**Kick-off: hand flaring tool for soft copper tube**

Refrigeration and heating fitters join soft copper tube with flare nuts. We want to sell them a hand-operated pipe flaring tool for the three larger sizes.

**What it must do**
- Take annealed copper tube of 1/2, 5/8 and 3/4 in outside diameter, wall up to 1 mm, with no adapters to lose.
- Form 45° flares to SAE J533, with outside diameters of 15.4–16.6, 18.6–19.7 and 22.9–24.0 mm.
- Hold the tube without slip, and leave the flare's sealing face free of score rings.
- Press the largest flare with no more than 80 N from each hand, with the tool in a bench vice. Fitters will also use it held in the hand.
- Stay where it is when the fitter lets go partway.
- Go on a tube whose far end is already fixed, and come off the finished flare with its nut in place, without any small piece being taken off.

**Limits**
- Mass: 1.2 kg at most.
- Assembled, it stows in a toolbox tray of 200 x 150 x 100 mm.
- It lives in vans and damp plant rooms. An oily rag is all the care it gets.

**Business**
- 5,000 a year.
- A middle-priced trade tool: cost matters, but a tool that bends or slips will come back to us.
- We are a hand-tool forge with a machine shop. Our dies part in one flat plane, and assembly is bench work with a small press, so no step may need a special machine.

## Design

## How hard the copper pushes back

The 3/4 in tube sets the loads. Its wall section is π × 18 × 1 = 57 mm². At about 70 MPa, where annealed copper yields, that is 4 kN along the tube. I use 4 kN for everything between the operator and the tube.

With both hands at 80 N, a lever needs a ratio of 25:1. A 200 mm lever, as long as the tray, then has its load 8 mm from the pivot and strokes about 8 mm. A 90° cone already sinks 8 mm into a 3/4 in tube before it touches copper, so a lever has no stroke left for the flare. A screw has both force and travel.

I choose M14 x 1.5. The torque is 4000 N × 6.5 mm × (0.037 + 0.17) = 5.4 N m, and the thrust bearing brings it to about 6 N m. The lead angle is 2.1°, far below the friction angle, so the screw stays put when released.

## Three sizes in one split clamp

The tube is fixed at its far end, so the clamp must open sideways. Two bars, 15 mm square, carry half seats for all three sizes in a row.

One option is a fixed hinge at one end and one nut at the other. With 93 mm between them and 3 kN on the nut, a 3/4 in seat 22.5 mm from the hinge gets 3 × 93/22.5 = 12.4 kN, while a 5/8 in seat at 69 mm gets 4.0 kN. The same twist of the nut then loads one tube three times as hard as the other, and the fitter would need a different feel for each size. I therefore put an M8 swing bolt and a wing nut at each end. Slackened by under two turns, the far bolt swings out of an open fork, and the long bar swings away on the near bolt.

The seats are round and at tube size with the bars 0.7 mm apart. A round seat made 0.3 mm undersize would have a mouth narrower than the tube, which would then perch on the edges. Ridges at 0.75 mm pitch bite the copper. Their square flanks face the countersink, against the thrust. The underside is the flaring face for all three sizes; the 1/2 in seat is countersunk on top as well.

The countersinks are 16.1, 19.5 and 23.7 mm across. Tightening narrows them across the joint by an estimated 0.3 to 0.45 mm; cut 0.5 mm smaller, they would close to 15.15, 18.55 and 22.75 mm at worst, below every range. Behind the grooves of the 3/4 in seat 5.2 mm of bar remains, the most stressed place in the clamp. The extra 0.5 mm takes only a corner off this neck: its section modulus falls from 61.5 to 61.2 mm³, and its stress rises from 650 to about 655 MPa.

## Getting the press past the nuts

The screw needs a frame that reaches under the bars. Feet that slide on from the end would meet the nuts, which stand 34 mm out from the long bar. Instead the yoke drops on from above: its feet are 32 mm apart and the bars together are 30 mm wide. A clockwise twist of 40° brings a ledge of each foot under the bars, and the walls of the recesses, 30.2 mm apart, stop the twist and centre the screw across the bars. The screw's own friction turns the yoke the same way, so pressing keeps it locked.

The twist also carries the foot on the nuts' side toward a bolt. Over the 5/8 in seat, 24 mm from its bolt, that foot would hit the nut. One foot therefore has a round relief of 9 mm radius, and the yoke goes on with this foot toward the nuts.

At the hub the arch is cut down to two walls of 3.7 mm beside the thread. As a simple beam with 4 kN at mid-span it stays under 100 MPa.

## A cone that stands still on the copper

A cone fixed to the screw would rub the flare through every turn under load. Here the cone sits on a swivel collar, and a 6 mm ball carries the thrust close to the axis. The ball bears on a ring of 10.5 mm² in the collar's cup: 4000/10.5 = 380 MPa, which calls for a hardened, greased surface. A snap ring lifts the collar when the screw backs off.

The cone is 23.5 mm across, because the inner lip of a 24 mm flare measures about 22.9 mm. Backed off, its tip clears the bars by 15 mm.

The T-bar is 146 mm long. With hands 130 mm apart, 6 N m takes 46 N from each. In a tight corner it slides to one side.

## Steels and processes for 5,000 a year

- **Yoke and wing nuts:** C45, drop-forged with flat partings and 5° draft, then machined where they mate. The volume pays for these dies. The yoke is quenched and tempered.
- **Bars:** 42CrMo4, milled from bright bar, with hardened seats. The ridges must be open to a form cutter from the face they look toward.
- **Feed screw, collar and cone:** turned, hardened and ground where they bear. The screw and cone are 42CrMo4, the collar 16MnCr5. Threads need run-outs and the cone needs grinding stock.
- **Swing bolts and pivot pins:** 23MnB4, cold-headed.
- **T-bar:** 42CrMo4 wire, pinched at both ends after fitting.

The yoke, bars, cone and nuts are chromed, the bolts, pins and T-bar zinc-plated, and the screw and collar blackened. The ball, the snap ring (DIN 7993 B10) and the washers (ISO 7092 M8) are bought.

## Putting it together at the bench

1. Set the swing bolts in the short bar's forks, drop in the pins and flare their tails.
2. Add the long bar, washers and nuts.
3. Run the screw through the yoke and spring the ring into its groove.
4. Grease the collar, lay in the ball and push the collar over the ring until it catches.
5. Screw on the cone, pass the T-bar through the head and pinch its ends.
6. Lower the yoke over the bars and twist it home.

## Check against the brief

- **Three sizes, no adapters:** met.
- **Flare diameters:** to be tested. The countersinks suit all three ranges while round, and tightening leaves them at least 15.65, 19.05 and 23.25 mm across, still inside. The height at which the fitter sets the tube also counts, and only a trial will show it.
- **No slip:** to be tested. I estimate that the 3/4 in tube takes 2.7 kN from the bars and must hold 3.1 kN until the flare seats. That needs a friction of 3.1/(π × 2.7) = 0.37, which the ridges should give.
- **No score rings:** to be tested; the cone is free to stand still.
- **80 N from each hand:** met in a vice, at 46 N.
- **Use in the hand:** to be tested at 3/4 in. The long bar's tail is 69 mm long. Held at its end, 77 mm from that seat, it takes 6/0.077 = 78 N, but more if the hand lies nearer or the screw runs dry. A tail 25 mm shorter would be held about 52 mm from the seat and put some 115 N on the holding hand. That size belongs in a vice until a trial in the hand bears the 78 N out.
- **Stays put:** met, by the 2.1° lead.
- **On and off without removing small pieces:** met. The yoke lifts off whole, and the nuts stay on their bolts.
- **Mass:** met, about 0.93 kg.
- **Tray:** met, about 196 x 120 x 79 mm with the T-bar centred along the bars.
- **Damp:** to be tested. The blackened screw and collar depend on the oily rag.
- **Flat partings and bench assembly:** met.
- **Price:** not costed.

Three weak spots remain. The neck of the 3/4 in seat is estimated at 655 MPa with 3 kN on each nut, against about 750 MPa for the bar's core. The relieved foot is estimated at 330 MPa, against a yield near 430. Both need a load test. And 3 kN on a nut takes 0.2 × 8 mm × 3000 N = 4.8 N m, or 120 N at each wing tip, which is a hard twist by hand. The grip on the tube rests on it, so this stays open: before release, the pull that fitters reach on these nuts must be measured, and if it falls short of 3 kN, the nuts need a wider wingspan.

design.py (build123d, millimetres) builds the pieces and their assembly, and ends with product, the parts list, where each made piece names the folder of its shop programs. Its other words: bodies: what moves as one, the first standing still; joins: how the copies of a body hold; joints: a tree, each at 0 in the pose drawn; after: joints that move first; holds_by: the pair that keeps a setting, or hand, or load; flexible: thin and springy; stops: copies that meet at the end of a range; order: each copy with the way it comes from, and how far; show: about six seconds of the product at work; stands: false if it is held, hung or bolted down; set: formed after fitting; comes_out: pulls right out; yearly: how many are made in a year; spec: the ratings, loads, sizes and flows of such a product; turn: leaves its place by turning; lead: screwed in along its way.

FILE: design.py
from functools import cache
from math import cos, radians, sin, sqrt, tan

from build123d import *


INCH = 25.4
DRAFT = 5  # forgings, from the parting
CHAMFER = 0.5
DRILL_POINT = 118
POINT = 1 / tan(radians(DRILL_POINT / 2))  # a drill's point, as a share of its radius

# Clamp bars: the joint face is x = 0, the 1/2 in seat y = 0
BAR_W = BAR_H = 15
BAR_EDGE_R = 2
BAR_END_D, BAR_END_ANGLE = 14.5, 40  # flat left by the turned bevel
PIN_X, NEAR_Y, FAR_Y = -BAR_W / 2, -47, 46
PIN_TO_END, TAIL = 7, 69
BAR_END = FAR_Y + PIN_TO_END
SHORT_START = NEAR_Y - PIN_TO_END
LONG_START = SHORT_START - TAIL
FORK_W = 8.15  # forks and bolt hole fit the bolts closely, and so keep the bars level
FORK_PAST_PIN = 9.5
BOLT_HOLE = 8.1
PIN_D, PIN_HEAD = 5, 6  # riveted flush at both ends
PIN_HOLE = PIN_D + 0.1  # in the upper cheeks and the bolts' eyes
PIN_TAIL_D, PIN_TAIL_L = 4, (BAR_H - FORK_W) / 2  # the shoulder stands on the lower cheek, so riveting can't close the fork
PIN_TAIL_HOLE = PIN_TAIL_D + 0.1  # in the lower cheeks
HOLLOW_D, HOLLOW_DEPTH, HOLLOW_MOUTH = 2.8, 1.5, 4  # the tail's hollow end flares under too little load to swell the pin in the eye

# Seats for inch refrigeration tube and SAE J533 45 degree flares: y, tube, countersink underneath, countersink on top (0: none).
# The underside is the flaring face, and takes all three sizes
SEATS = [
    (-24.5, 3 / 4 * INCH, 23.7, 0),
    (0, 1 / 2 * INCH, 16.1, 16.1),
    (22, 5 / 8 * INCH, 19.5, 0),
]
NEAR_SEAT_Y, TOP_COUNTERSINK = SEATS[0][0], SEATS[1][3]
SHIM = 0.7  # with the bars so far apart each seat is round and at tube size; the nuts draw it in from there
LEAD_IN, LEAD_IN_ANGLE = 1.3, 20  # flares the edges of each half seat, so deep from its axis
RIDGE_PITCH, RIDGE_ANGLE, RIDGE_LAND = 0.75, 45, 0.1
RIDGE_RISE = RIDGE_PITCH - RIDGE_LAND
RIDGE_DEPTH = RIDGE_RISE / tan(radians(RIDGE_ANGLE))
THROAT_LAND = 0.25  # the least plain bore between a countersink and the first groove

# Swing bolts, ISO metric M8-6g, and ISO 7092 washers
BOLT_D, BOLT_PITCH = 8, 1.25
EYE_D, EYE_T, EYE_BACK, EYE_FRONT = 10, 8, 5, 5.5
BOLT_TIP, BOLT_THREAD, BOLT_LEAD = 37, 20, 1  # the tip from the pin
WASHER_D, WASHER_BORE, WASHER_T = 15, 8.4, 1.6

# Wing nuts
BEAD_D, BEAD_Z, BEAD_R = 15, 1.8, 2.5
NUT_D, NUT_TOP_D, NUT_H = 12.5, 12, 17
WING_T, WING_EDGE_R, NUT_EDGE_R = 5.5, 2.4, 1.5
WING_X, WING_Z, WING_R = 12.5, 25, 7.5  # the round of each tip
WING_LEAN, WING_ROOT_R, NOTCH_Z, WING_BLEND = 40, 4, 20, 1.5
DISH_X, DISH_Z, DISH_LEAN, DISH_DEPTH, DISH_RADII = 11.5, 23, 30, 0.4, (6, 2, 10)  # an oval hollow for the thumb in each face
NUT_STOCK = 2  # forged on the bearing face
NUT_MOUTH = 8.6
NEAR_WINGS, FAR_WINGS = 6, -7  # angles at which the nuts come tight

# Yoke: x runs from foot to foot, the parting is y = 0
TWIST = 40  # it drops over the bars square, and locks when turned clockwise so far
LEDGE = 8
FOOT_OUT, FOOT_T, FOOT_RIM, FOOT_SLOPE = 31, 18, 31, 45
WINDOW_W, WINDOW_TOP, WINDOW_R = 32, 72, 5
LEG_OUT, LEG_OUT_TOP, LEG_T, ARCH_T = 29, 26.5, 10, 20.5
SHOULDER_TOP, SHOULDER_LOW, SHOULDER_R = 90.5, 88.5, 7
HUB_D, HUB_TOP = 21.5, 93.5
ARCH_EDGE_R, HUB_EDGE_R, FOOT_EDGE_R, WINDOW_EDGE_R = 2.5, 1.5, 2, 1.8
HUB_BLEND, FOOT_BLEND, FOOT_CORNER_R = 2, 3, 3
RECESS_X, RECESS_H = BAR_W + 0.1, BAR_H + 1
HUB_MOUTH = 16
# One foot is relieved for a wing nut. With that foot on the nuts' side, the yoke locks over either end seat, on either face
FOOT_RELIEF_Y = NEAR_SEAT_Y - NEAR_Y + 1  # its centre lies just beyond the nut's, which spares the foot
FOOT_RELIEF_R, FOOT_RELIEF_DEPTH = 9, FOOT_OUT - BAR_W + 1.5  # clears the washer and the nut's base
FOOT_RELIEF_X = 24  # from here outward it opens at 45 degrees, for the wings

# Feed screw, ISO metric M14 x 1.5, measured from its tip
FEED_D, FEED_PITCH = 14, 1.5
FEED_CREST = FEED_D - 0.15  # class 6g
FEED_DEPTH, FEED_ROOT, FEED_START, FEED_TURNS = 0.9, 0.25, 18.5, 29
HUB_CORE, HUB_MAJOR, HUB_TURNS = FEED_D - FEED_PITCH, FEED_D + 0.05, 16  # its thread in the yoke, class 6H
SCREW_L, HEAD_D, HEAD_L, HEAD_R = 77.5, 15, 13.5, 1
NECK_D, NECK_L = 8.8, 18.5
CROSS_HOLE, CROSS_MOUTH, CROSS_Z = 6.7, 9, 71
BALL_D, BALL_SEAT = 6, 5
JOURNAL_D, JOURNAL_L, JOURNAL_RAMP = 9.9, 5.5, 1.3  # runs in the collar
RING_WIRE, RING_Z, RING_GAP = 0.8, 3, 42  # DIN 7993 B10
NECK_GROOVE_D, NECK_GROOVE_W = 8.2, 1.1  # the ring closes into it as the collar goes on, and its flank pushes the ring home

# T-bar
ROD_D, ROD_L, ROD_END_R = 6.5, 146, 2.5
PINCH_FROM_END, PINCH_W, PINCH_L, PINCH_DEPTH, PUNCH_R = 6.5, 7.7, 12, 1.5, 6.5
ROD_ANGLE, ROD_SHIFT, ROD_ROLL = 35, -12, 20

# Swivel collar, measured from its shoulder
COLLAR_D, COLLAR_H, COLLAR_KNURL = 18.5, 10.5, 4.5
BORE_D, BORE_DEPTH = 10, 9
CUP_DEPTH = 0.2  # the ball turns in a cup of its own radius, ground into the drill's point
WELL_D, WELL_DEPTH = 3, 1  # under the ball, packed with moly grease
BORE_MOUTH, BORE_LEAD_IN = 11.2, 1  # closes the ring as the collar goes on
BORE_GROOVE_D, BORE_GROOVE_W = BORE_D + RING_WIRE, 0.9  # for the DIN 7993 B10 ring
SPIGOT_D, SPIGOT_L = 14, 3  # centres the cone and backs the ball seat
STUD_D, STUD_PITCH, STUD_L, STUD_LEAD = 8, 1, 13, 0.7  # ISO metric M8 x 1, 6H/6g; the shoulder's friction locks the cone
RELIEF_D, RELIEF_W, RELIEF_RAMP, RELIEF_R = 6.6, 3, 1.2, 0.6  # the thread runs out over its floor, so the cone reaches the shoulder
STUD_THREAD_Z = -SPIGOT_L - RELIEF_W

# Cone, 90 degrees for 45 degree flares, measured from its top face.
CONE_D, CONE_BODY, CONE_KNURL = 23.5, 12.25, 5.5  # the body leaves the screw 12 mm to run down from the 1/2 in countersink
CONE_TIP_D = 1
CONE_H = CONE_BODY + (CONE_D - CONE_TIP_D) / 2
SOCKET_D, SOCKET_DEPTH = SPIGOT_D + 0.1, SPIGOT_L + 0.3
CONE_TAPPED, CONE_DRILLED = STUD_L + 2.5, STUD_L + 4  # the tap's lead ends past the stud

BAND, FLUTE_D, FLUTE_DEPTH = 0.25, 1.5, 0.2
COLLAR_FLUTES, CONE_FLUTES = 48, 60

# Heights in the product: the bars lie on the ledges, the cone in the 1/2 in countersink
BAR_Z = LEDGE + BAR_H / 2
CONE_Z = LEDGE + BAR_H + (CONE_D - TOP_COUNTERSINK + SHIM) / 2 + CONE_BODY
BORE_APEX = COLLAR_H - BORE_DEPTH - BORE_D / 2 * POINT
CUP_Z = BORE_APEX + (BALL_D / 2 - CUP_DEPTH) / sin(radians(DRILL_POINT / 2))
BALL_Z = CONE_Z + CUP_Z
SCREW_Z = BALL_Z + BALL_D / 2 / sin(radians(45)) - BALL_SEAT / 2
BORE_GROOVE_Z = SCREW_Z + RING_Z - CONE_Z
HUB_START = SCREW_Z + FEED_START + FEED_PITCH * (6.5 - (ROD_ANGLE + TWIST) / 360)  # its groove takes the screw's crest
NUT_X = BAR_W + WASHER_T

UP = (Align.CENTER, Align.CENTER, Align.MIN)
DOWN = (Align.CENTER, Align.CENTER, Align.MAX)


def turned(points):
    """The solid that a half section of (radius, z) points sweeps about z."""
    with BuildPart() as solid:
        with BuildSketch(Plane.XZ):
            Polygon(*points, align=None)
        revolve(axis=Axis.Z)
    return solid.part


def corners(sketch, *points):
    return [sketch.vertices().sort_by_distance((*p, 0))[0] for p in points]


def drafted(outline, depth, draft=DRAFT):
    """An outline in the parting y = 0, drawn into the die on +y."""
    with BuildPart() as solid:
        extrude(Plane.XZ * outline, -depth, taper=draft)
    return solid.part


def off_planes(edges):
    """The edges of a forging's quarter that lie in neither plane of symmetry."""
    return ShapeList(e for e in edges if e.center().X > 0.01 and e.center().Y > 0.01)


def knurl(d, top, length, count):
    """The flutes of a cut straight knurl on a band of diameter d."""
    with BuildPart() as flutes:
        with PolarLocations(d / 2 - FLUTE_DEPTH + FLUTE_D / 2, count):
            with Locations((0, 0, top)):
                Cylinder(FLUTE_D / 2, length + FLUTE_DEPTH, align=DOWN)
    return flutes.part


def thread_groove(root, mouth, start, turns):
    """The groove of the feed thread between these radii, a turn at a time from the height start."""
    half = FEED_ROOT / 2 + abs(mouth - root) * tan(radians(30))
    with BuildPart() as turn:
        with BuildLine() as path:
            Helix(FEED_PITCH, FEED_PITCH, root)
        with BuildSketch(Plane.XZ):
            Polygon((root, -FEED_ROOT / 2), (mouth, -half), (mouth, half), (root, FEED_ROOT / 2), align=None)
        sweep(path=path.line, is_frenet=True)
    return [Pos(0, 0, start + k * FEED_PITCH) * turn.part for k in range(turns)]


def ridge_depths(tube, under, top):
    """Depths of the grooves from a countersunk face. With two such faces, each has its own, down to a square ridge at the middle."""
    first = (max(under, top) - tube) / 2 + THROAT_LAND + RIDGE_RISE
    last = (BAR_H - RIDGE_PITCH) / 2 if top else BAR_H - RIDGE_PITCH
    return [last - k * RIDGE_PITCH for k in range(int((last - first) / RIDGE_PITCH), -1, -1)]


def seat_section(tube, under, top):
    """Half section of a seat. The square flank of every ridge looks toward the nearer countersink."""
    r, ridges = tube / 2, []
    for depth in ridge_depths(tube, under, top):
        ridges += [(r, depth - RIDGE_RISE), (r + RIDGE_DEPTH, depth), (r, depth)]
    points = [(0, 0), (under / 2, 0), (r, under / 2 - r), *ridges]
    upper = [(top / 2, 0), (r, top / 2 - r), *ridges] if top else [(r, 0)]
    points += [(x, BAR_H - depth) for x, depth in reversed(upper)]
    return [(x, depth - BAR_H / 2) for x, depth in [*points, (0, BAR_H)]]


def lead_in(tube):
    """Half the width of a seat where its flared edges begin, and level with its axis."""
    half = sqrt((tube / 2) ** 2 - LEAD_IN ** 2)
    return half, half + LEAD_IN * tan(radians(LEAD_IN_ANGLE))


def clamp_bar(side, start):
    """What both bars share: section, bevelled ends and half seats. side: 1 lies on +x."""
    middle = side * BAR_W / 2
    bevel = (BAR_H - BAR_END_D / 2) * tan(radians(BAR_END_ANGLE))
    with BuildPart() as bar:
        with Locations((middle, (start + BAR_END) / 2)):
            Box(BAR_W, BAR_END - start, BAR_H)
        fillet(bar.edges().filter_by(Axis.Y).group_by(Axis.X)[-1 if side > 0 else 0], BAR_EDGE_R)
        with BuildSketch():
            with Locations((middle, 0)):
                Polygon((0, start), (BAR_END_D / 2, start), (BAR_H, start + bevel), (BAR_H, BAR_END - bevel),
                        (BAR_END_D / 2, BAR_END), (0, BAR_END), align=None)
        revolve(axis=Axis((middle, 0, 0), (0, 1, 0)), mode=Mode.INTERSECT)
        for y, tube, *countersinks in SEATS:
            half, mouth = lead_in(tube)
            with BuildSketch(Plane.XY.shift_origin((-side * SHIM / 2, y, 0))):
                Polygon((0, -mouth), (side * LEAD_IN, -half), (side * LEAD_IN, half), (0, mouth), align=None)
            extrude(amount=BAR_H, both=True, mode=Mode.SUBTRACT)
            with Locations((-side * SHIM / 2, y)):
                add(turned(seat_section(tube, *countersinks)), mode=Mode.SUBTRACT)
    return bar.part


@cache
def make_long_bar():
    with BuildPart() as bar:
        add(clamp_bar(1, LONG_START))
        with BuildSketch(Plane.YZ):
            with Locations((NEAR_Y, 0)):
                Circle(BOLT_HOLE / 2)
            with Locations((BAR_END, 0)):
                SlotCenterToCenter(2 * PIN_TO_END, FORK_W)  # the far bolt swings out of this fork
        extrude(amount=BAR_W, mode=Mode.SUBTRACT)
    return bar.part


@cache
def make_short_bar():
    with BuildPart() as bar:
        add(clamp_bar(-1, SHORT_START))
        with BuildSketch(Plane.YZ):
            with Locations((SHORT_START, 0), (BAR_END, 0)):
                SlotOverall(2 * (PIN_TO_END + FORK_PAST_PIN), FORK_W)
        extrude(amount=-BAR_W, mode=Mode.SUBTRACT)
        with Locations((PIN_X, NEAR_Y), (PIN_X, FAR_Y)):
            with Locations((0, 0, BAR_H / 2)):
                CounterSinkHole(PIN_HOLE / 2, PIN_HEAD / 2, BAR_H / 2, 90)
            with Locations(Location((0, 0, -BAR_H / 2), (180, 0, 0))):
                CounterSinkHole(PIN_TAIL_HOLE / 2, PIN_HEAD / 2, BAR_H / 2, 90)
    return bar.part


def bolt_section():
    """Half section of a swing bolt along z, from the pin."""
    r, eye = BOLT_D / 2, EYE_D / 2
    return [(0, -EYE_BACK), (eye - CHAMFER, -EYE_BACK), (eye, CHAMFER - EYE_BACK), (eye, EYE_FRONT), (r, EYE_FRONT + eye - r),
            (r, BOLT_TIP - BOLT_LEAD), (r - BOLT_LEAD, BOLT_TIP), (0, BOLT_TIP)]


@cache
def make_swing_bolt():
    with BuildPart() as bolt:
        add(turned(bolt_section()))
        with GridLocations(0, 2 * EYE_T, 1, 2):  # the flats of the eye
            Box(EYE_D, EYE_T, 2 * EYE_D, mode=Mode.SUBTRACT)
        with Locations(Plane.XZ):
            Hole(PIN_HOLE / 2)
    return bolt.part


@cache
def wing_nut_forging():
    """A quarter, mirrored about the axis and the parting."""
    lean, gap = radians(WING_LEAN), WING_X - WING_R
    root_z = WING_Z - WING_X / tan(lean) - (WING_R - WING_ROOT_R) / sin(lean)
    dish = scale(Sphere(1, rotation=(0, 0, -90)), DISH_RADII)
    with BuildSketch() as outline:
        with BuildLine():
            root = CenterArc((0, root_z), WING_ROOT_R, -90, 90 - WING_LEAN)
            tip = CenterArc((WING_X, WING_Z), WING_R, -WING_LEAN, 180 + WING_LEAN)
            notch = CenterArc((0, NOTCH_Z), gap, -90, 90)
            Line(root @ 1, tip @ 0)
            Line(tip @ 1, notch @ 1)
            mirror(about=Plane.YZ)
        make_face()
    with BuildPart() as wings:
        add(drafted(outline.sketch, WING_T / 2))
        fillet(wings.edges().group_by(Axis.Y)[-1], WING_EDGE_R)
    with BuildSketch() as length:  # drafts both ends of the hub
        with Locations((0, -NUT_STOCK)):
            Rectangle(2 * BEAD_D, NUT_H + NUT_STOCK, align=(Align.CENTER, Align.MIN))
    with BuildPart() as nut:
        with BuildSketch(Plane.XZ) as hub:
            Polygon((0, -BEAD_D), (NUT_D / 2, -BEAD_D), (NUT_D / 2, 0), (NUT_TOP_D / 2, NUT_H + 0.1), (0, NUT_H + 0.1), align=None)
            with Locations((BEAD_D / 2 - BEAD_R, BEAD_Z)):
                Circle(BEAD_R)
            fillet(corners(hub, (NUT_D / 2, BEAD_Z + BEAD_R), (NUT_TOP_D / 2, NUT_H)), NUT_EDGE_R)
        revolve(axis=Axis.Z, revolution_arc=90)
        add(drafted(length.sketch, BEAD_D), mode=Mode.INTERSECT)
        add(split(wings.part, Plane.YZ, mode=Mode.PRIVATE))
        fillet(off_planes(nut.edges(Select.NEW)), WING_BLEND)
        with Locations(Location((DISH_X, WING_T / 2 - DISH_DEPTH + DISH_RADII[1], DISH_Z), (0, DISH_LEAN, 0))):
            add(dish, mode=Mode.SUBTRACT)
        mirror(about=Plane.YZ)
        mirror(about=Plane.XZ)
    return nut.part


@cache
def make_wing_nut():
    with BuildPart() as nut:
        add(wing_nut_forging())
        split(bisect_by=Plane.XY, keep=Keep.TOP)
        with Locations(Plane.XY.rotated((180, 0, 0))):
            CounterSinkHole(BOLT_D / 2, NUT_MOUTH / 2, counter_sink_angle=90)
    return nut.part


@cache
def yoke_forging():
    """A quarter, mirrored about the middle and the parting."""
    core, low, deep = WINDOW_W / 2 - 2, FOOT_RIM - 5, HUB_D / 2 + 1  # core: the window before it is opened and rounded
    with BuildSketch() as front:
        Polygon((-core, low), (LEG_OUT, low), (LEG_OUT_TOP, SHOULDER_LOW), (0, SHOULDER_TOP), (-core, SHOULDER_TOP), align=None)
        fillet(corners(front, (LEG_OUT_TOP, SHOULDER_LOW)), SHOULDER_R)
    with BuildSketch() as height:  # drafts the top of the hub
        Rectangle(2 * HUB_D, 2 * HUB_TOP)
    with BuildPart() as hub:
        with Locations((0, 0, low)):
            Cylinder(HUB_D / 2, HUB_TOP, arc_size=90, align=Align.MIN)
        add(drafted(height.sketch, deep), mode=Mode.INTERSECT)
        fillet(off_planes(hub.edges()).sort_by(Axis.Z)[-1], HUB_EDGE_R)
    rise = FOOT_T / 2 * tan(radians(FOOT_SLOPE))
    with BuildSketch() as block:
        Polygon((0, 0), (FOOT_OUT, 0), (FOOT_OUT, FOOT_RIM + 1), (FOOT_OUT - FOOT_T / 2, FOOT_RIM + 1 + rise), (0, FOOT_RIM + 1 + rise), align=None)
        fillet(corners(block, (FOOT_OUT, 0), (FOOT_OUT, FOOT_RIM + 1)), FOOT_CORNER_R)
    with BuildPart() as foot:
        add(drafted(block.sketch, deep))
        with BuildSketch(Plane.YZ.offset(core)):
            Polygon((0, -1), (FOOT_T / 2, -1), (FOOT_T / 2, FOOT_RIM), (0, FOOT_RIM + rise), align=None)
        extrude(amount=FOOT_OUT, mode=Mode.INTERSECT)
        fillet([e for e in off_planes(foot.edges()) if e.center().X > core + 1 and all(v.Y > 0.01 or v.Z > FOOT_RIM + 5 for v in e.vertices())], FOOT_EDGE_R)
    with BuildSketch() as window:
        RectangleRounded(WINDOW_W, 2 * WINDOW_TOP, WINDOW_R)
    with BuildPart() as yoke:
        with BuildSketch():  # thickest at the hub, thinning toward the outside of the legs
            Polygon((0, 0), (FOOT_OUT, 0), (FOOT_OUT, LEG_T / 2 - 0.5), (0, ARCH_T / 2), align=None)
        extrude(amount=HUB_TOP)
        add(drafted(front.sketch, deep), mode=Mode.INTERSECT)
        fillet([e for e in off_planes(yoke.edges()) if e.center().Z > FOOT_RIM and all(v.Y > 0.01 for v in e.vertices())], ARCH_EDGE_R)
        add(hub.part)
        fillet([e for e in off_planes(yoke.edges(Select.NEW)) if e.center().Z > FOOT_RIM], HUB_BLEND)
        Box(2 * core, 2 * deep, WINDOW_TOP - WINDOW_R, align=UP, mode=Mode.SUBTRACT)
        add(foot.part)
        fillet([e for e in off_planes(yoke.edges(Select.NEW)) if e.center().X > core + 1], FOOT_BLEND)
        add(drafted(window.sketch, deep, -DRAFT), mode=Mode.SUBTRACT)
        fillet(off_planes(yoke.edges(Select.NEW)), WINDOW_EDGE_R)
        mirror(about=Plane.YZ)
        mirror(about=Plane.XZ)
    return yoke.part


@cache
def make_yoke():
    with BuildPart() as yoke:
        add(yoke_forging())
        with Locations((0, 0, HUB_TOP)):
            CounterSinkHole(HUB_CORE / 2, HUB_MOUTH / 2, counter_sink_angle=90)
        for turn in thread_groove(HUB_MAJOR / 2, HUB_CORE / 2 - 0.05, HUB_START, HUB_TURNS):
            add(turn, mode=Mode.SUBTRACT)
        with Locations(Location((0, 0, LEDGE), (0, 0, TWIST))):  # the recesses in both feet line up with the bars
            Box(2 * RECESS_X, 3 * FOOT_OUT, RECESS_H, align=UP, mode=Mode.SUBTRACT)
            with Locations(Location((-FOOT_OUT, FOOT_RELIEF_Y, BAR_H / 2), (0, -90, 0))):
                CounterSinkHole(FOOT_RELIEF_R, FOOT_RELIEF_R + FOOT_OUT - FOOT_RELIEF_X, FOOT_RELIEF_DEPTH, 90)
                with Locations((0, FOOT_RELIEF_R)):  # open toward the nut
                    Box(2 * FOOT_RELIEF_R, 2 * FOOT_RELIEF_R, FOOT_RELIEF_DEPTH, align=DOWN, mode=Mode.SUBTRACT)
    return yoke.part


@cache
def make_feed_screw():
    journal, neck, head, under_head = JOURNAL_D / 2, NECK_D / 2, HEAD_D / 2, SCREW_L - HEAD_L
    with BuildPart() as screw:
        with BuildSketch(Plane.XZ) as section:
            Polygon((0, BALL_SEAT / 2), (BALL_SEAT / 2, 0), (journal - CHAMFER, 0), (journal, CHAMFER), (journal, JOURNAL_L),
                    (neck, JOURNAL_L + JOURNAL_RAMP), (neck, NECK_L), (FEED_CREST / 2, NECK_L + FEED_CREST / 2 - neck), (FEED_CREST / 2, under_head),
                    (head, under_head + head - FEED_CREST / 2), (head, SCREW_L), (0, SCREW_L), align=None)
            fillet(corners(section, (head, SCREW_L)), HEAD_R)
            with Locations((NECK_GROOVE_D / 2, RING_Z)):
                Rectangle(neck, NECK_GROOVE_W, align=(Align.MIN, Align.CENTER), mode=Mode.SUBTRACT)
        revolve(axis=Axis.Z)
        for turn in thread_groove(FEED_CREST / 2 - FEED_DEPTH, FEED_CREST / 2 + 0.05, FEED_START, FEED_TURNS):
            add(turn, mode=Mode.SUBTRACT)
        with Locations(Location((head, 0, CROSS_Z), (0, 90, 0)), Location((-head, 0, CROSS_Z), (0, -90, 0))):
            CounterSinkHole(CROSS_HOLE / 2, CROSS_MOUTH / 2, head, 90)
    return screw.part

@cache
def t_bar_blank():
    with BuildPart() as rod:
        Cylinder(ROD_D / 2, ROD_L, rotation=(0, 90, 0))
        fillet(rod.edges().filter_by(GeomType.CIRCLE), ROD_END_R)
    return rod.part


@cache
def make_t_bar():
    swelling = scale(Sphere(1, rotation=(0, 90, 0)), (PINCH_L / 2, PINCH_W / 2, ROD_D / 2 - 0.3))
    with BuildPart() as rod:
        add(t_bar_blank())
        with GridLocations(ROD_L - 2 * PINCH_FROM_END, 0, 2, 1):  # a ball punch spreads each end wider than the cross hole
            add(swelling)
            with Locations((0, 0, ROD_D / 2 - PINCH_DEPTH + PUNCH_R)):
                Sphere(PUNCH_R, rotation=(0, 90, 0), mode=Mode.SUBTRACT)
    return rod.part

@cache
def make_swivel_collar():
    r, stud, bore, well, band = COLLAR_D / 2, STUD_D / 2, BORE_D / 2, WELL_D / 2, COLLAR_H - COLLAR_KNURL
    with BuildPart() as collar:
        with BuildSketch(Plane.XZ) as section:
            Polygon((0, -STUD_L), (stud - STUD_LEAD, -STUD_L), (stud, STUD_LEAD - STUD_L), (stud, STUD_THREAD_Z),
                    (RELIEF_D / 2, STUD_THREAD_Z + RELIEF_RAMP), (RELIEF_D / 2, -SPIGOT_L), (SPIGOT_D / 2 - CHAMFER, -SPIGOT_L),
                    (SPIGOT_D / 2, CHAMFER - SPIGOT_L), (SPIGOT_D / 2, 0), (r - CHAMFER, 0), (r, CHAMFER), (r, band - BAND),
                    (r + BAND, band), (r + BAND, COLLAR_H - CHAMFER), (r + BAND - CHAMFER, COLLAR_H), (BORE_MOUTH / 2, COLLAR_H),
                    (bore, COLLAR_H - BORE_LEAD_IN), (bore, COLLAR_H - BORE_DEPTH), (well, BORE_APEX + well * POINT),
                    (well, BORE_APEX - WELL_DEPTH + well * POINT), (0, BORE_APEX - WELL_DEPTH), align=None)
            fillet(corners(section, (RELIEF_D / 2, -SPIGOT_L)), RELIEF_R)
            fillet(corners(section, (SPIGOT_D / 2, 0)), CHAMFER)
            with Locations((0, BORE_GROOVE_Z)):
                Rectangle(BORE_GROOVE_D, BORE_GROOVE_W, mode=Mode.SUBTRACT)
            with Locations((0, CUP_Z)):
                Circle(BALL_D / 2, mode=Mode.SUBTRACT)
        revolve(axis=Axis.Z)
        add(knurl(COLLAR_D + 2 * BAND, COLLAR_H, COLLAR_KNURL, COLLAR_FLUTES), mode=Mode.SUBTRACT)
    return collar.part


@cache
def make_cone():
    r, socket, tap, core = CONE_D / 2, SOCKET_D / 2, STUD_D / 2, (STUD_D - STUD_PITCH) / 2
    with BuildPart() as cone:
        with BuildSketch(Plane.XZ) as section:
            Polygon((0, -CONE_H), (CONE_TIP_D / 2, -CONE_H), (r, -CONE_BODY), (r, -CONE_KNURL - BAND), (r + BAND, -CONE_KNURL),
                    (r + BAND, -CHAMFER), (r + BAND - CHAMFER, 0), (socket + CHAMFER, 0), (socket, -CHAMFER), (socket, -SOCKET_DEPTH),
                    (tap + BAND, -SOCKET_DEPTH), (tap, -SOCKET_DEPTH - BAND), (tap, -CONE_TAPPED), (core, -CONE_TAPPED),
                    (core, -CONE_DRILLED), (0, -CONE_DRILLED - core * POINT), align=None)
            fillet(corners(section, (socket, -SOCKET_DEPTH)), CHAMFER)
        revolve(axis=Axis.Z)
        add(knurl(CONE_D + 2 * BAND, 0, CONE_KNURL, CONE_FLUTES), mode=Mode.SUBTRACT)
    return cone.part


def make_thrust_ball():
    with BuildPart() as ball:
        Sphere(BALL_D / 2)
    return ball.part


def make_snap_ring():
    with BuildPart() as ring:
        with BuildSketch(Plane.XZ):
            with Locations((BORE_D / 2, 0)):
                Circle(RING_WIRE / 2)
        revolve(axis=Axis.Z, revolution_arc=360 - RING_GAP)
    return ring.part


def pin_section(*end):
    """Half section of a pivot pin, from its countersunk head past the shoulder, round this end and into the hollow."""
    return [(0, BAR_H), (PIN_HEAD / 2, BAR_H), (PIN_D / 2, BAR_H - (PIN_HEAD - PIN_D) / 2), (PIN_D / 2, PIN_TAIL_L),
            (PIN_TAIL_D / 2, PIN_TAIL_L), *end, (HOLLOW_D / 2, HOLLOW_DEPTH), (0, HOLLOW_DEPTH)]


@cache
def make_pivot_pin():
    return turned(pin_section((PIN_TAIL_D / 2, (PIN_HEAD - PIN_TAIL_D) / 2), (PIN_HEAD / 2, 0),
                              (HOLLOW_MOUTH / 2, 0), (HOLLOW_D / 2, (HOLLOW_MOUTH - HOLLOW_D) / 2)))


def make_washer():
    with BuildPart() as washer:
        Cylinder(WASHER_D / 2, WASHER_T, align=UP)
        Hole(WASHER_BORE / 2)
    return washer.part


def on_bolt(x, y, turn=0):
    """A place on a swing bolt: z runs out along the bolt, x along the bars."""
    return Plane((x, y, BAR_Z), x_dir=(0, 1, 0), z_dir=(1, 0, 0)).location * Rot(0, 0, -turn)


if __name__ == "__main__":
    pin, bolt, washer, nut = make_pivot_pin(), make_swing_bolt(), make_washer(), make_wing_nut()
    assembly = Compound(children=[
        Location((0, 0, BAR_Z)) * make_short_bar(),  # Short bar-1
        Location((0, 0, BAR_Z)) * make_long_bar(),  # Long bar-1
        *[Location((PIN_X, y, LEDGE)) * pin for y in (NEAR_Y, FAR_Y)],  # Pivot pin
        *[on_bolt(PIN_X, y) * bolt for y in (NEAR_Y, FAR_Y)],  # Swing bolt
        *[on_bolt(BAR_W, y) * washer for y in (NEAR_Y, FAR_Y)],  # Washer
        on_bolt(NUT_X, NEAR_Y, NEAR_WINGS) * nut,  # Wing nut-1
        on_bolt(NUT_X, FAR_Y, FAR_WINGS) * nut,  # Wing nut-2
        Location((0, 0, 0), (0, 0, -TWIST)) * make_yoke(),  # Yoke-1
        Location((0, 0, SCREW_Z), (0, 0, ROD_ANGLE)) * make_feed_screw(),  # Feed screw-1
        Location((0, 0, SCREW_Z + CROSS_Z), (0, 0, ROD_ANGLE)) * Location((ROD_SHIFT, 0, 0), (ROD_ROLL, 0, 0)) * make_t_bar(),  # T-bar-1
        Location((0, 0, SCREW_Z + RING_Z)) * make_snap_ring(),  # Snap ring-1
        Location((0, 0, BALL_Z)) * make_thrust_ball(),  # Thrust ball-1
        Location((0, 0, CONE_Z)) * make_swivel_collar(),  # Swivel collar-1
        Location((0, 0, CONE_Z)) * make_cone(),  # Cone-1
    ])

X, Y, Z, DOWNWARD = [1, 0, 0], [0, 1, 0], [0, 0, 1], [0, 0, -1]
ALONG_ROD = [cos(radians(ROD_ANGLE)), sin(radians(ROD_ANGLE)), 0]
ROD_PLAY = 57.2  # from the middle until a pinch meets the head
BACKED_OFF = 360 * (WINDOW_TOP - CONE_Z - COLLAR_H) / FEED_PITCH
RUN_DOWN = -8 * 360  # to the end of the thread; the 3/4 in flare needs 3 mm of these 12
TUBE_WALL = 0.9  # annealed copper
FLARED = 360 * TUBE_WALL / sin(radians(45)) / FEED_PITCH  # on a finished 1/2 in flare
NUT_SLACK = 630 + FAR_WINGS
SLACK = NUT_SLACK / 360 * BOLT_PITCH
NUT_OFF = 360 * (PIN_X + BOLT_TIP - NUT_X) / BOLT_PITCH
CONE_OFF = -360 * (STUD_L - SOCKET_DEPTH) / STUD_PITCH
LIFT, SWUNG_OUT = 45, 81
YOKE_OFF = {"yoke.turn": TWIST, "yoke.slide": LIFT}
CLAMP_FREE = {**YOKE_OFF, "far nut": NUT_SLACK, "swing": SWUNG_OUT, "near nut": NUT_SLACK}
THRUST, TORQUE = 4000, 6  # N and N m, to seat a flare on 3/4 in tube


def thread(male, d, pitch, z0, z1):
    return [{"male": male, "d": d, "pitch": pitch, "from": [0, 0, z0], "to": [0, 0, z1]}]


product = {
    "name": "Tube flaring tool",
    "yearly": 5000,
    "pieces": {
        "Short bar": {"folder": "short_bar", "material": "alloy steel 42CrMo4", "finish": "satin chrome"},
        "Long bar": {"folder": "long_bar", "material": "alloy steel 42CrMo4", "finish": "satin chrome"},
        "Swing bolt": {"folder": "swing_bolt", "material": "bolt steel 23MnB4", "finish": "zinc steel",
                       "threads": thread(True, BOLT_D, BOLT_PITCH, BOLT_TIP - BOLT_THREAD, BOLT_TIP)},
        "Wing nut": {"folder": "wing_nut", "material": "steel C45", "finish": "chrome",
                     "threads": thread(False, BOLT_D, BOLT_PITCH, 0, NUT_H)},
        "Yoke": {"folder": "yoke", "material": "steel C45", "finish": "satin chrome"},
        "Feed screw": {"folder": "feed_screw", "material": "alloy steel 42CrMo4", "finish": "blackened steel"},
        "T-bar": {"folder": "t_bar", "material": "alloy steel 42CrMo4", "finish": "bright zinc steel", "set": True},
        "Swivel collar": {"folder": "swivel_collar", "material": "case-hardening steel 16MnCr5", "finish": "blackened steel",
                          "threads": thread(True, STUD_D, STUD_PITCH, -STUD_L, STUD_THREAD_Z)},
        "Cone": {"folder": "cone", "material": "alloy steel 42CrMo4", "finish": "chrome",
                 "threads": thread(False, STUD_D, STUD_PITCH, -CONE_TAPPED, -SOCKET_DEPTH)},
        "Pivot pin": {"folder": "pivot_pin", "material": "bolt steel 23MnB4", "finish": "zinc steel", "set": True},
        "Washer": {"bought": "washer ISO 7092 M8", "material": "steel", "finish": "zinc steel"},
        "Thrust ball": {"bought": f"BALL {BALL_D}"},
        "Snap ring": {"bought": "round wire snap ring DIN 7993 B10", "material": "spring steel", "flexible": True},
    },
    "bodies": {
        "short bar": ["Short bar-1", "Pivot pin-1", "Pivot pin-2"],
        "near bolt": ["Swing bolt-1"],
        "far bolt": ["Swing bolt-2"],
        "long bar": ["Long bar-1"],
        "near nut": ["Wing nut-1", "Washer-1"],
        "far nut": ["Wing nut-2", "Washer-2"],
        "yoke": ["Yoke-1"],
        "screw": ["Feed screw-1", "Thrust ball-1"],  # the steeper seat grips the ball, so it slides in the collar's cup
        "handle": ["T-bar-1"],
        "swivel": ["Swivel collar-1", "Snap ring-1"],  # the ring is free to turn in the collar
        "cone": ["Cone-1"],
    },
    "joins": [["Pivot pin-1", "Short bar-1", "stake"], ["Pivot pin-2", "Short bar-1", "stake"], ["Snap ring-1", "Swivel collar-1", "snap"]],
    "joints": [
        {"name": "yoke", "type": "turn-slide", "on": "short bar", "moves": "yoke", "at": [0, 0, 0], "axis": Z,
         "range": {"turn": [0, TWIST], "slide": [0, LIFT]}, "comes_out": True, "holds_by": "hand", "after": {"yoke.turn": TWIST}},
        # The whole travel, with the yoke off the bars; on them, the flare or its countersink stops the cone sooner
        {"name": "feed", "type": "screw", "on": "yoke", "moves": "screw", "at": [0, 0, HUB_TOP], "axis": Z, "pitch": FEED_PITCH,
         "range": [RUN_DOWN, BACKED_OFF], "after": YOKE_OFF},
        {"name": "swivel", "type": "hinge", "on": "screw", "moves": "swivel", "at": [0, 0, BALL_Z], "axis": Z},
        {"name": "cone", "type": "screw", "on": "swivel", "moves": "cone", "at": [0, 0, CONE_Z], "axis": Z, "pitch": STUD_PITCH,
         "range": [CONE_OFF, 0], "comes_out": True, "after": {"feed": BACKED_OFF}},
        {"name": "handle", "type": "turn-slide", "on": "screw", "moves": "handle", "at": [0, 0, SCREW_Z + CROSS_Z], "axis": ALONG_ROD,
         "range": {"turn": [-180, 180], "slide": [-ROD_PLAY - ROD_SHIFT, ROD_PLAY - ROD_SHIFT]}, "holds_by": "hand"},
        {"name": "open", "type": "hinge", "on": "short bar", "moves": "near bolt", "at": [PIN_X, NEAR_Y, BAR_Z], "axis": Z, "range": [-180, 0],
         "after": {**CLAMP_FREE, "part": SLACK}},
        {"name": "swing", "type": "hinge", "on": "short bar", "moves": "far bolt", "at": [PIN_X, FAR_Y, BAR_Z], "axis": Z, "range": [0, 200],
         "after": {"far nut": NUT_SLACK}},
        # The long bar slides as far as the near nut is backed off, and once open it can also turn on that bolt
        {"name": "part", "type": "slide", "on": "near bolt", "moves": "long bar", "at": [0, NEAR_Y, BAR_Z], "axis": X, "range": [0, SLACK], "after": CLAMP_FREE},
        *[{"name": f"{end} nut", "type": "screw", "on": f"{end} bolt", "moves": f"{end} nut", "at": [NUT_X, y, BAR_Z], "axis": X, "pitch": BOLT_PITCH,
           "range": [0, NUT_OFF], "comes_out": True} for end, y in (("near", NEAR_Y), ("far", FAR_Y))],
    ],
    "stops": [
        {"joint": "feed", "at": RUN_DOWN, "between": ["Feed screw-1", "Yoke-1"]},
        {"joint": "feed", "at": BACKED_OFF, "between": ["Swivel collar-1", "Yoke-1"]},
        {"joint": "cone", "at": 0, "between": ["Cone-1", "Swivel collar-1"]},
        {"joint": "yoke.turn", "at": 0, "between": ["Yoke-1", "Long bar-1"]},
        *[{"joint": "handle.slide", "at": end - ROD_SHIFT, "between": ["T-bar-1", "Feed screw-1"]} for end in (-ROD_PLAY, ROD_PLAY)],
        {"joint": "near nut", "at": 0, "between": ["Washer-1", "Long bar-1"]},
        {"joint": "far nut", "at": 0, "between": ["Washer-2", "Long bar-1"]},
    ],
    "order": [
        {"put": ["Short bar-1"]},
        {"put": ["Swing bolt-1", "Swing bolt-2"], "from": X, "travel": 20},
        {"put": ["Pivot pin-1", "Pivot pin-2"], "from": Z, "travel": 20},
        {"put": ["Long bar-1"], "from": X, "travel": 35},
        {"put": ["Washer-1", "Washer-2"], "from": X, "travel": 45},
        {"put": ["Wing nut-1", "Wing nut-2"], "from": X, "travel": 55},
        {"group": "press", "steps": [
            {"put": ["Yoke-1"]},
            {"put": ["Feed screw-1"], "from": Z, "travel": 60, "lead": FEED_PITCH, "at": [0, 0, HUB_TOP]},
            {"put": ["Snap ring-1"], "from": DOWNWARD, "travel": 10},
            {"group": "holder", "steps": [{"put": ["Swivel collar-1"]}, {"put": ["Thrust ball-1"], "from": Z, "travel": 15}]},
            {"put": ["@holder"], "from": DOWNWARD, "travel": 55},
            {"put": ["Cone-1"], "from": DOWNWARD, "travel": 70},
            {"put": ["T-bar-1"], "from": [-c for c in ALONG_ROD], "travel": 90},
        ]},
        {"put": ["@press"], "turn": {"at": [0, 0, 0], "axis": Z, "angle": TWIST}, "from": Z, "travel": 40},
    ],
    "show": [
        {"move": {"feed": 2160}, "seconds": 1},
        {"move": {"yoke.turn": TWIST, "near nut": NUT_SLACK, "far nut": NUT_SLACK}, "seconds": 0.6},
        {"move": {"yoke.slide": LIFT, "swing": SWUNG_OUT}, "seconds": 0.6},
        {"move": {"part": SLACK, "open": -25}, "seconds": 0.4},
        {"move": {"part": 0, "open": 0}, "seconds": 0.4},
        {"move": {"yoke.slide": 0, "swing": 0}, "seconds": 0.6},
        {"move": {"yoke.turn": 0, "near nut": 0, "far nut": 0}, "seconds": 0.6},
        {"move": {"feed": FLARED, "swivel": 2160 - FLARED}, "seconds": 2},
    ],
    "stands": False,
    "spec": {"grams": 930, "loads": [{"on": "Cone-1", "newtons": THRUST, "way": Z}, {"joint": "feed", "newton_metres": TORQUE}]},
}
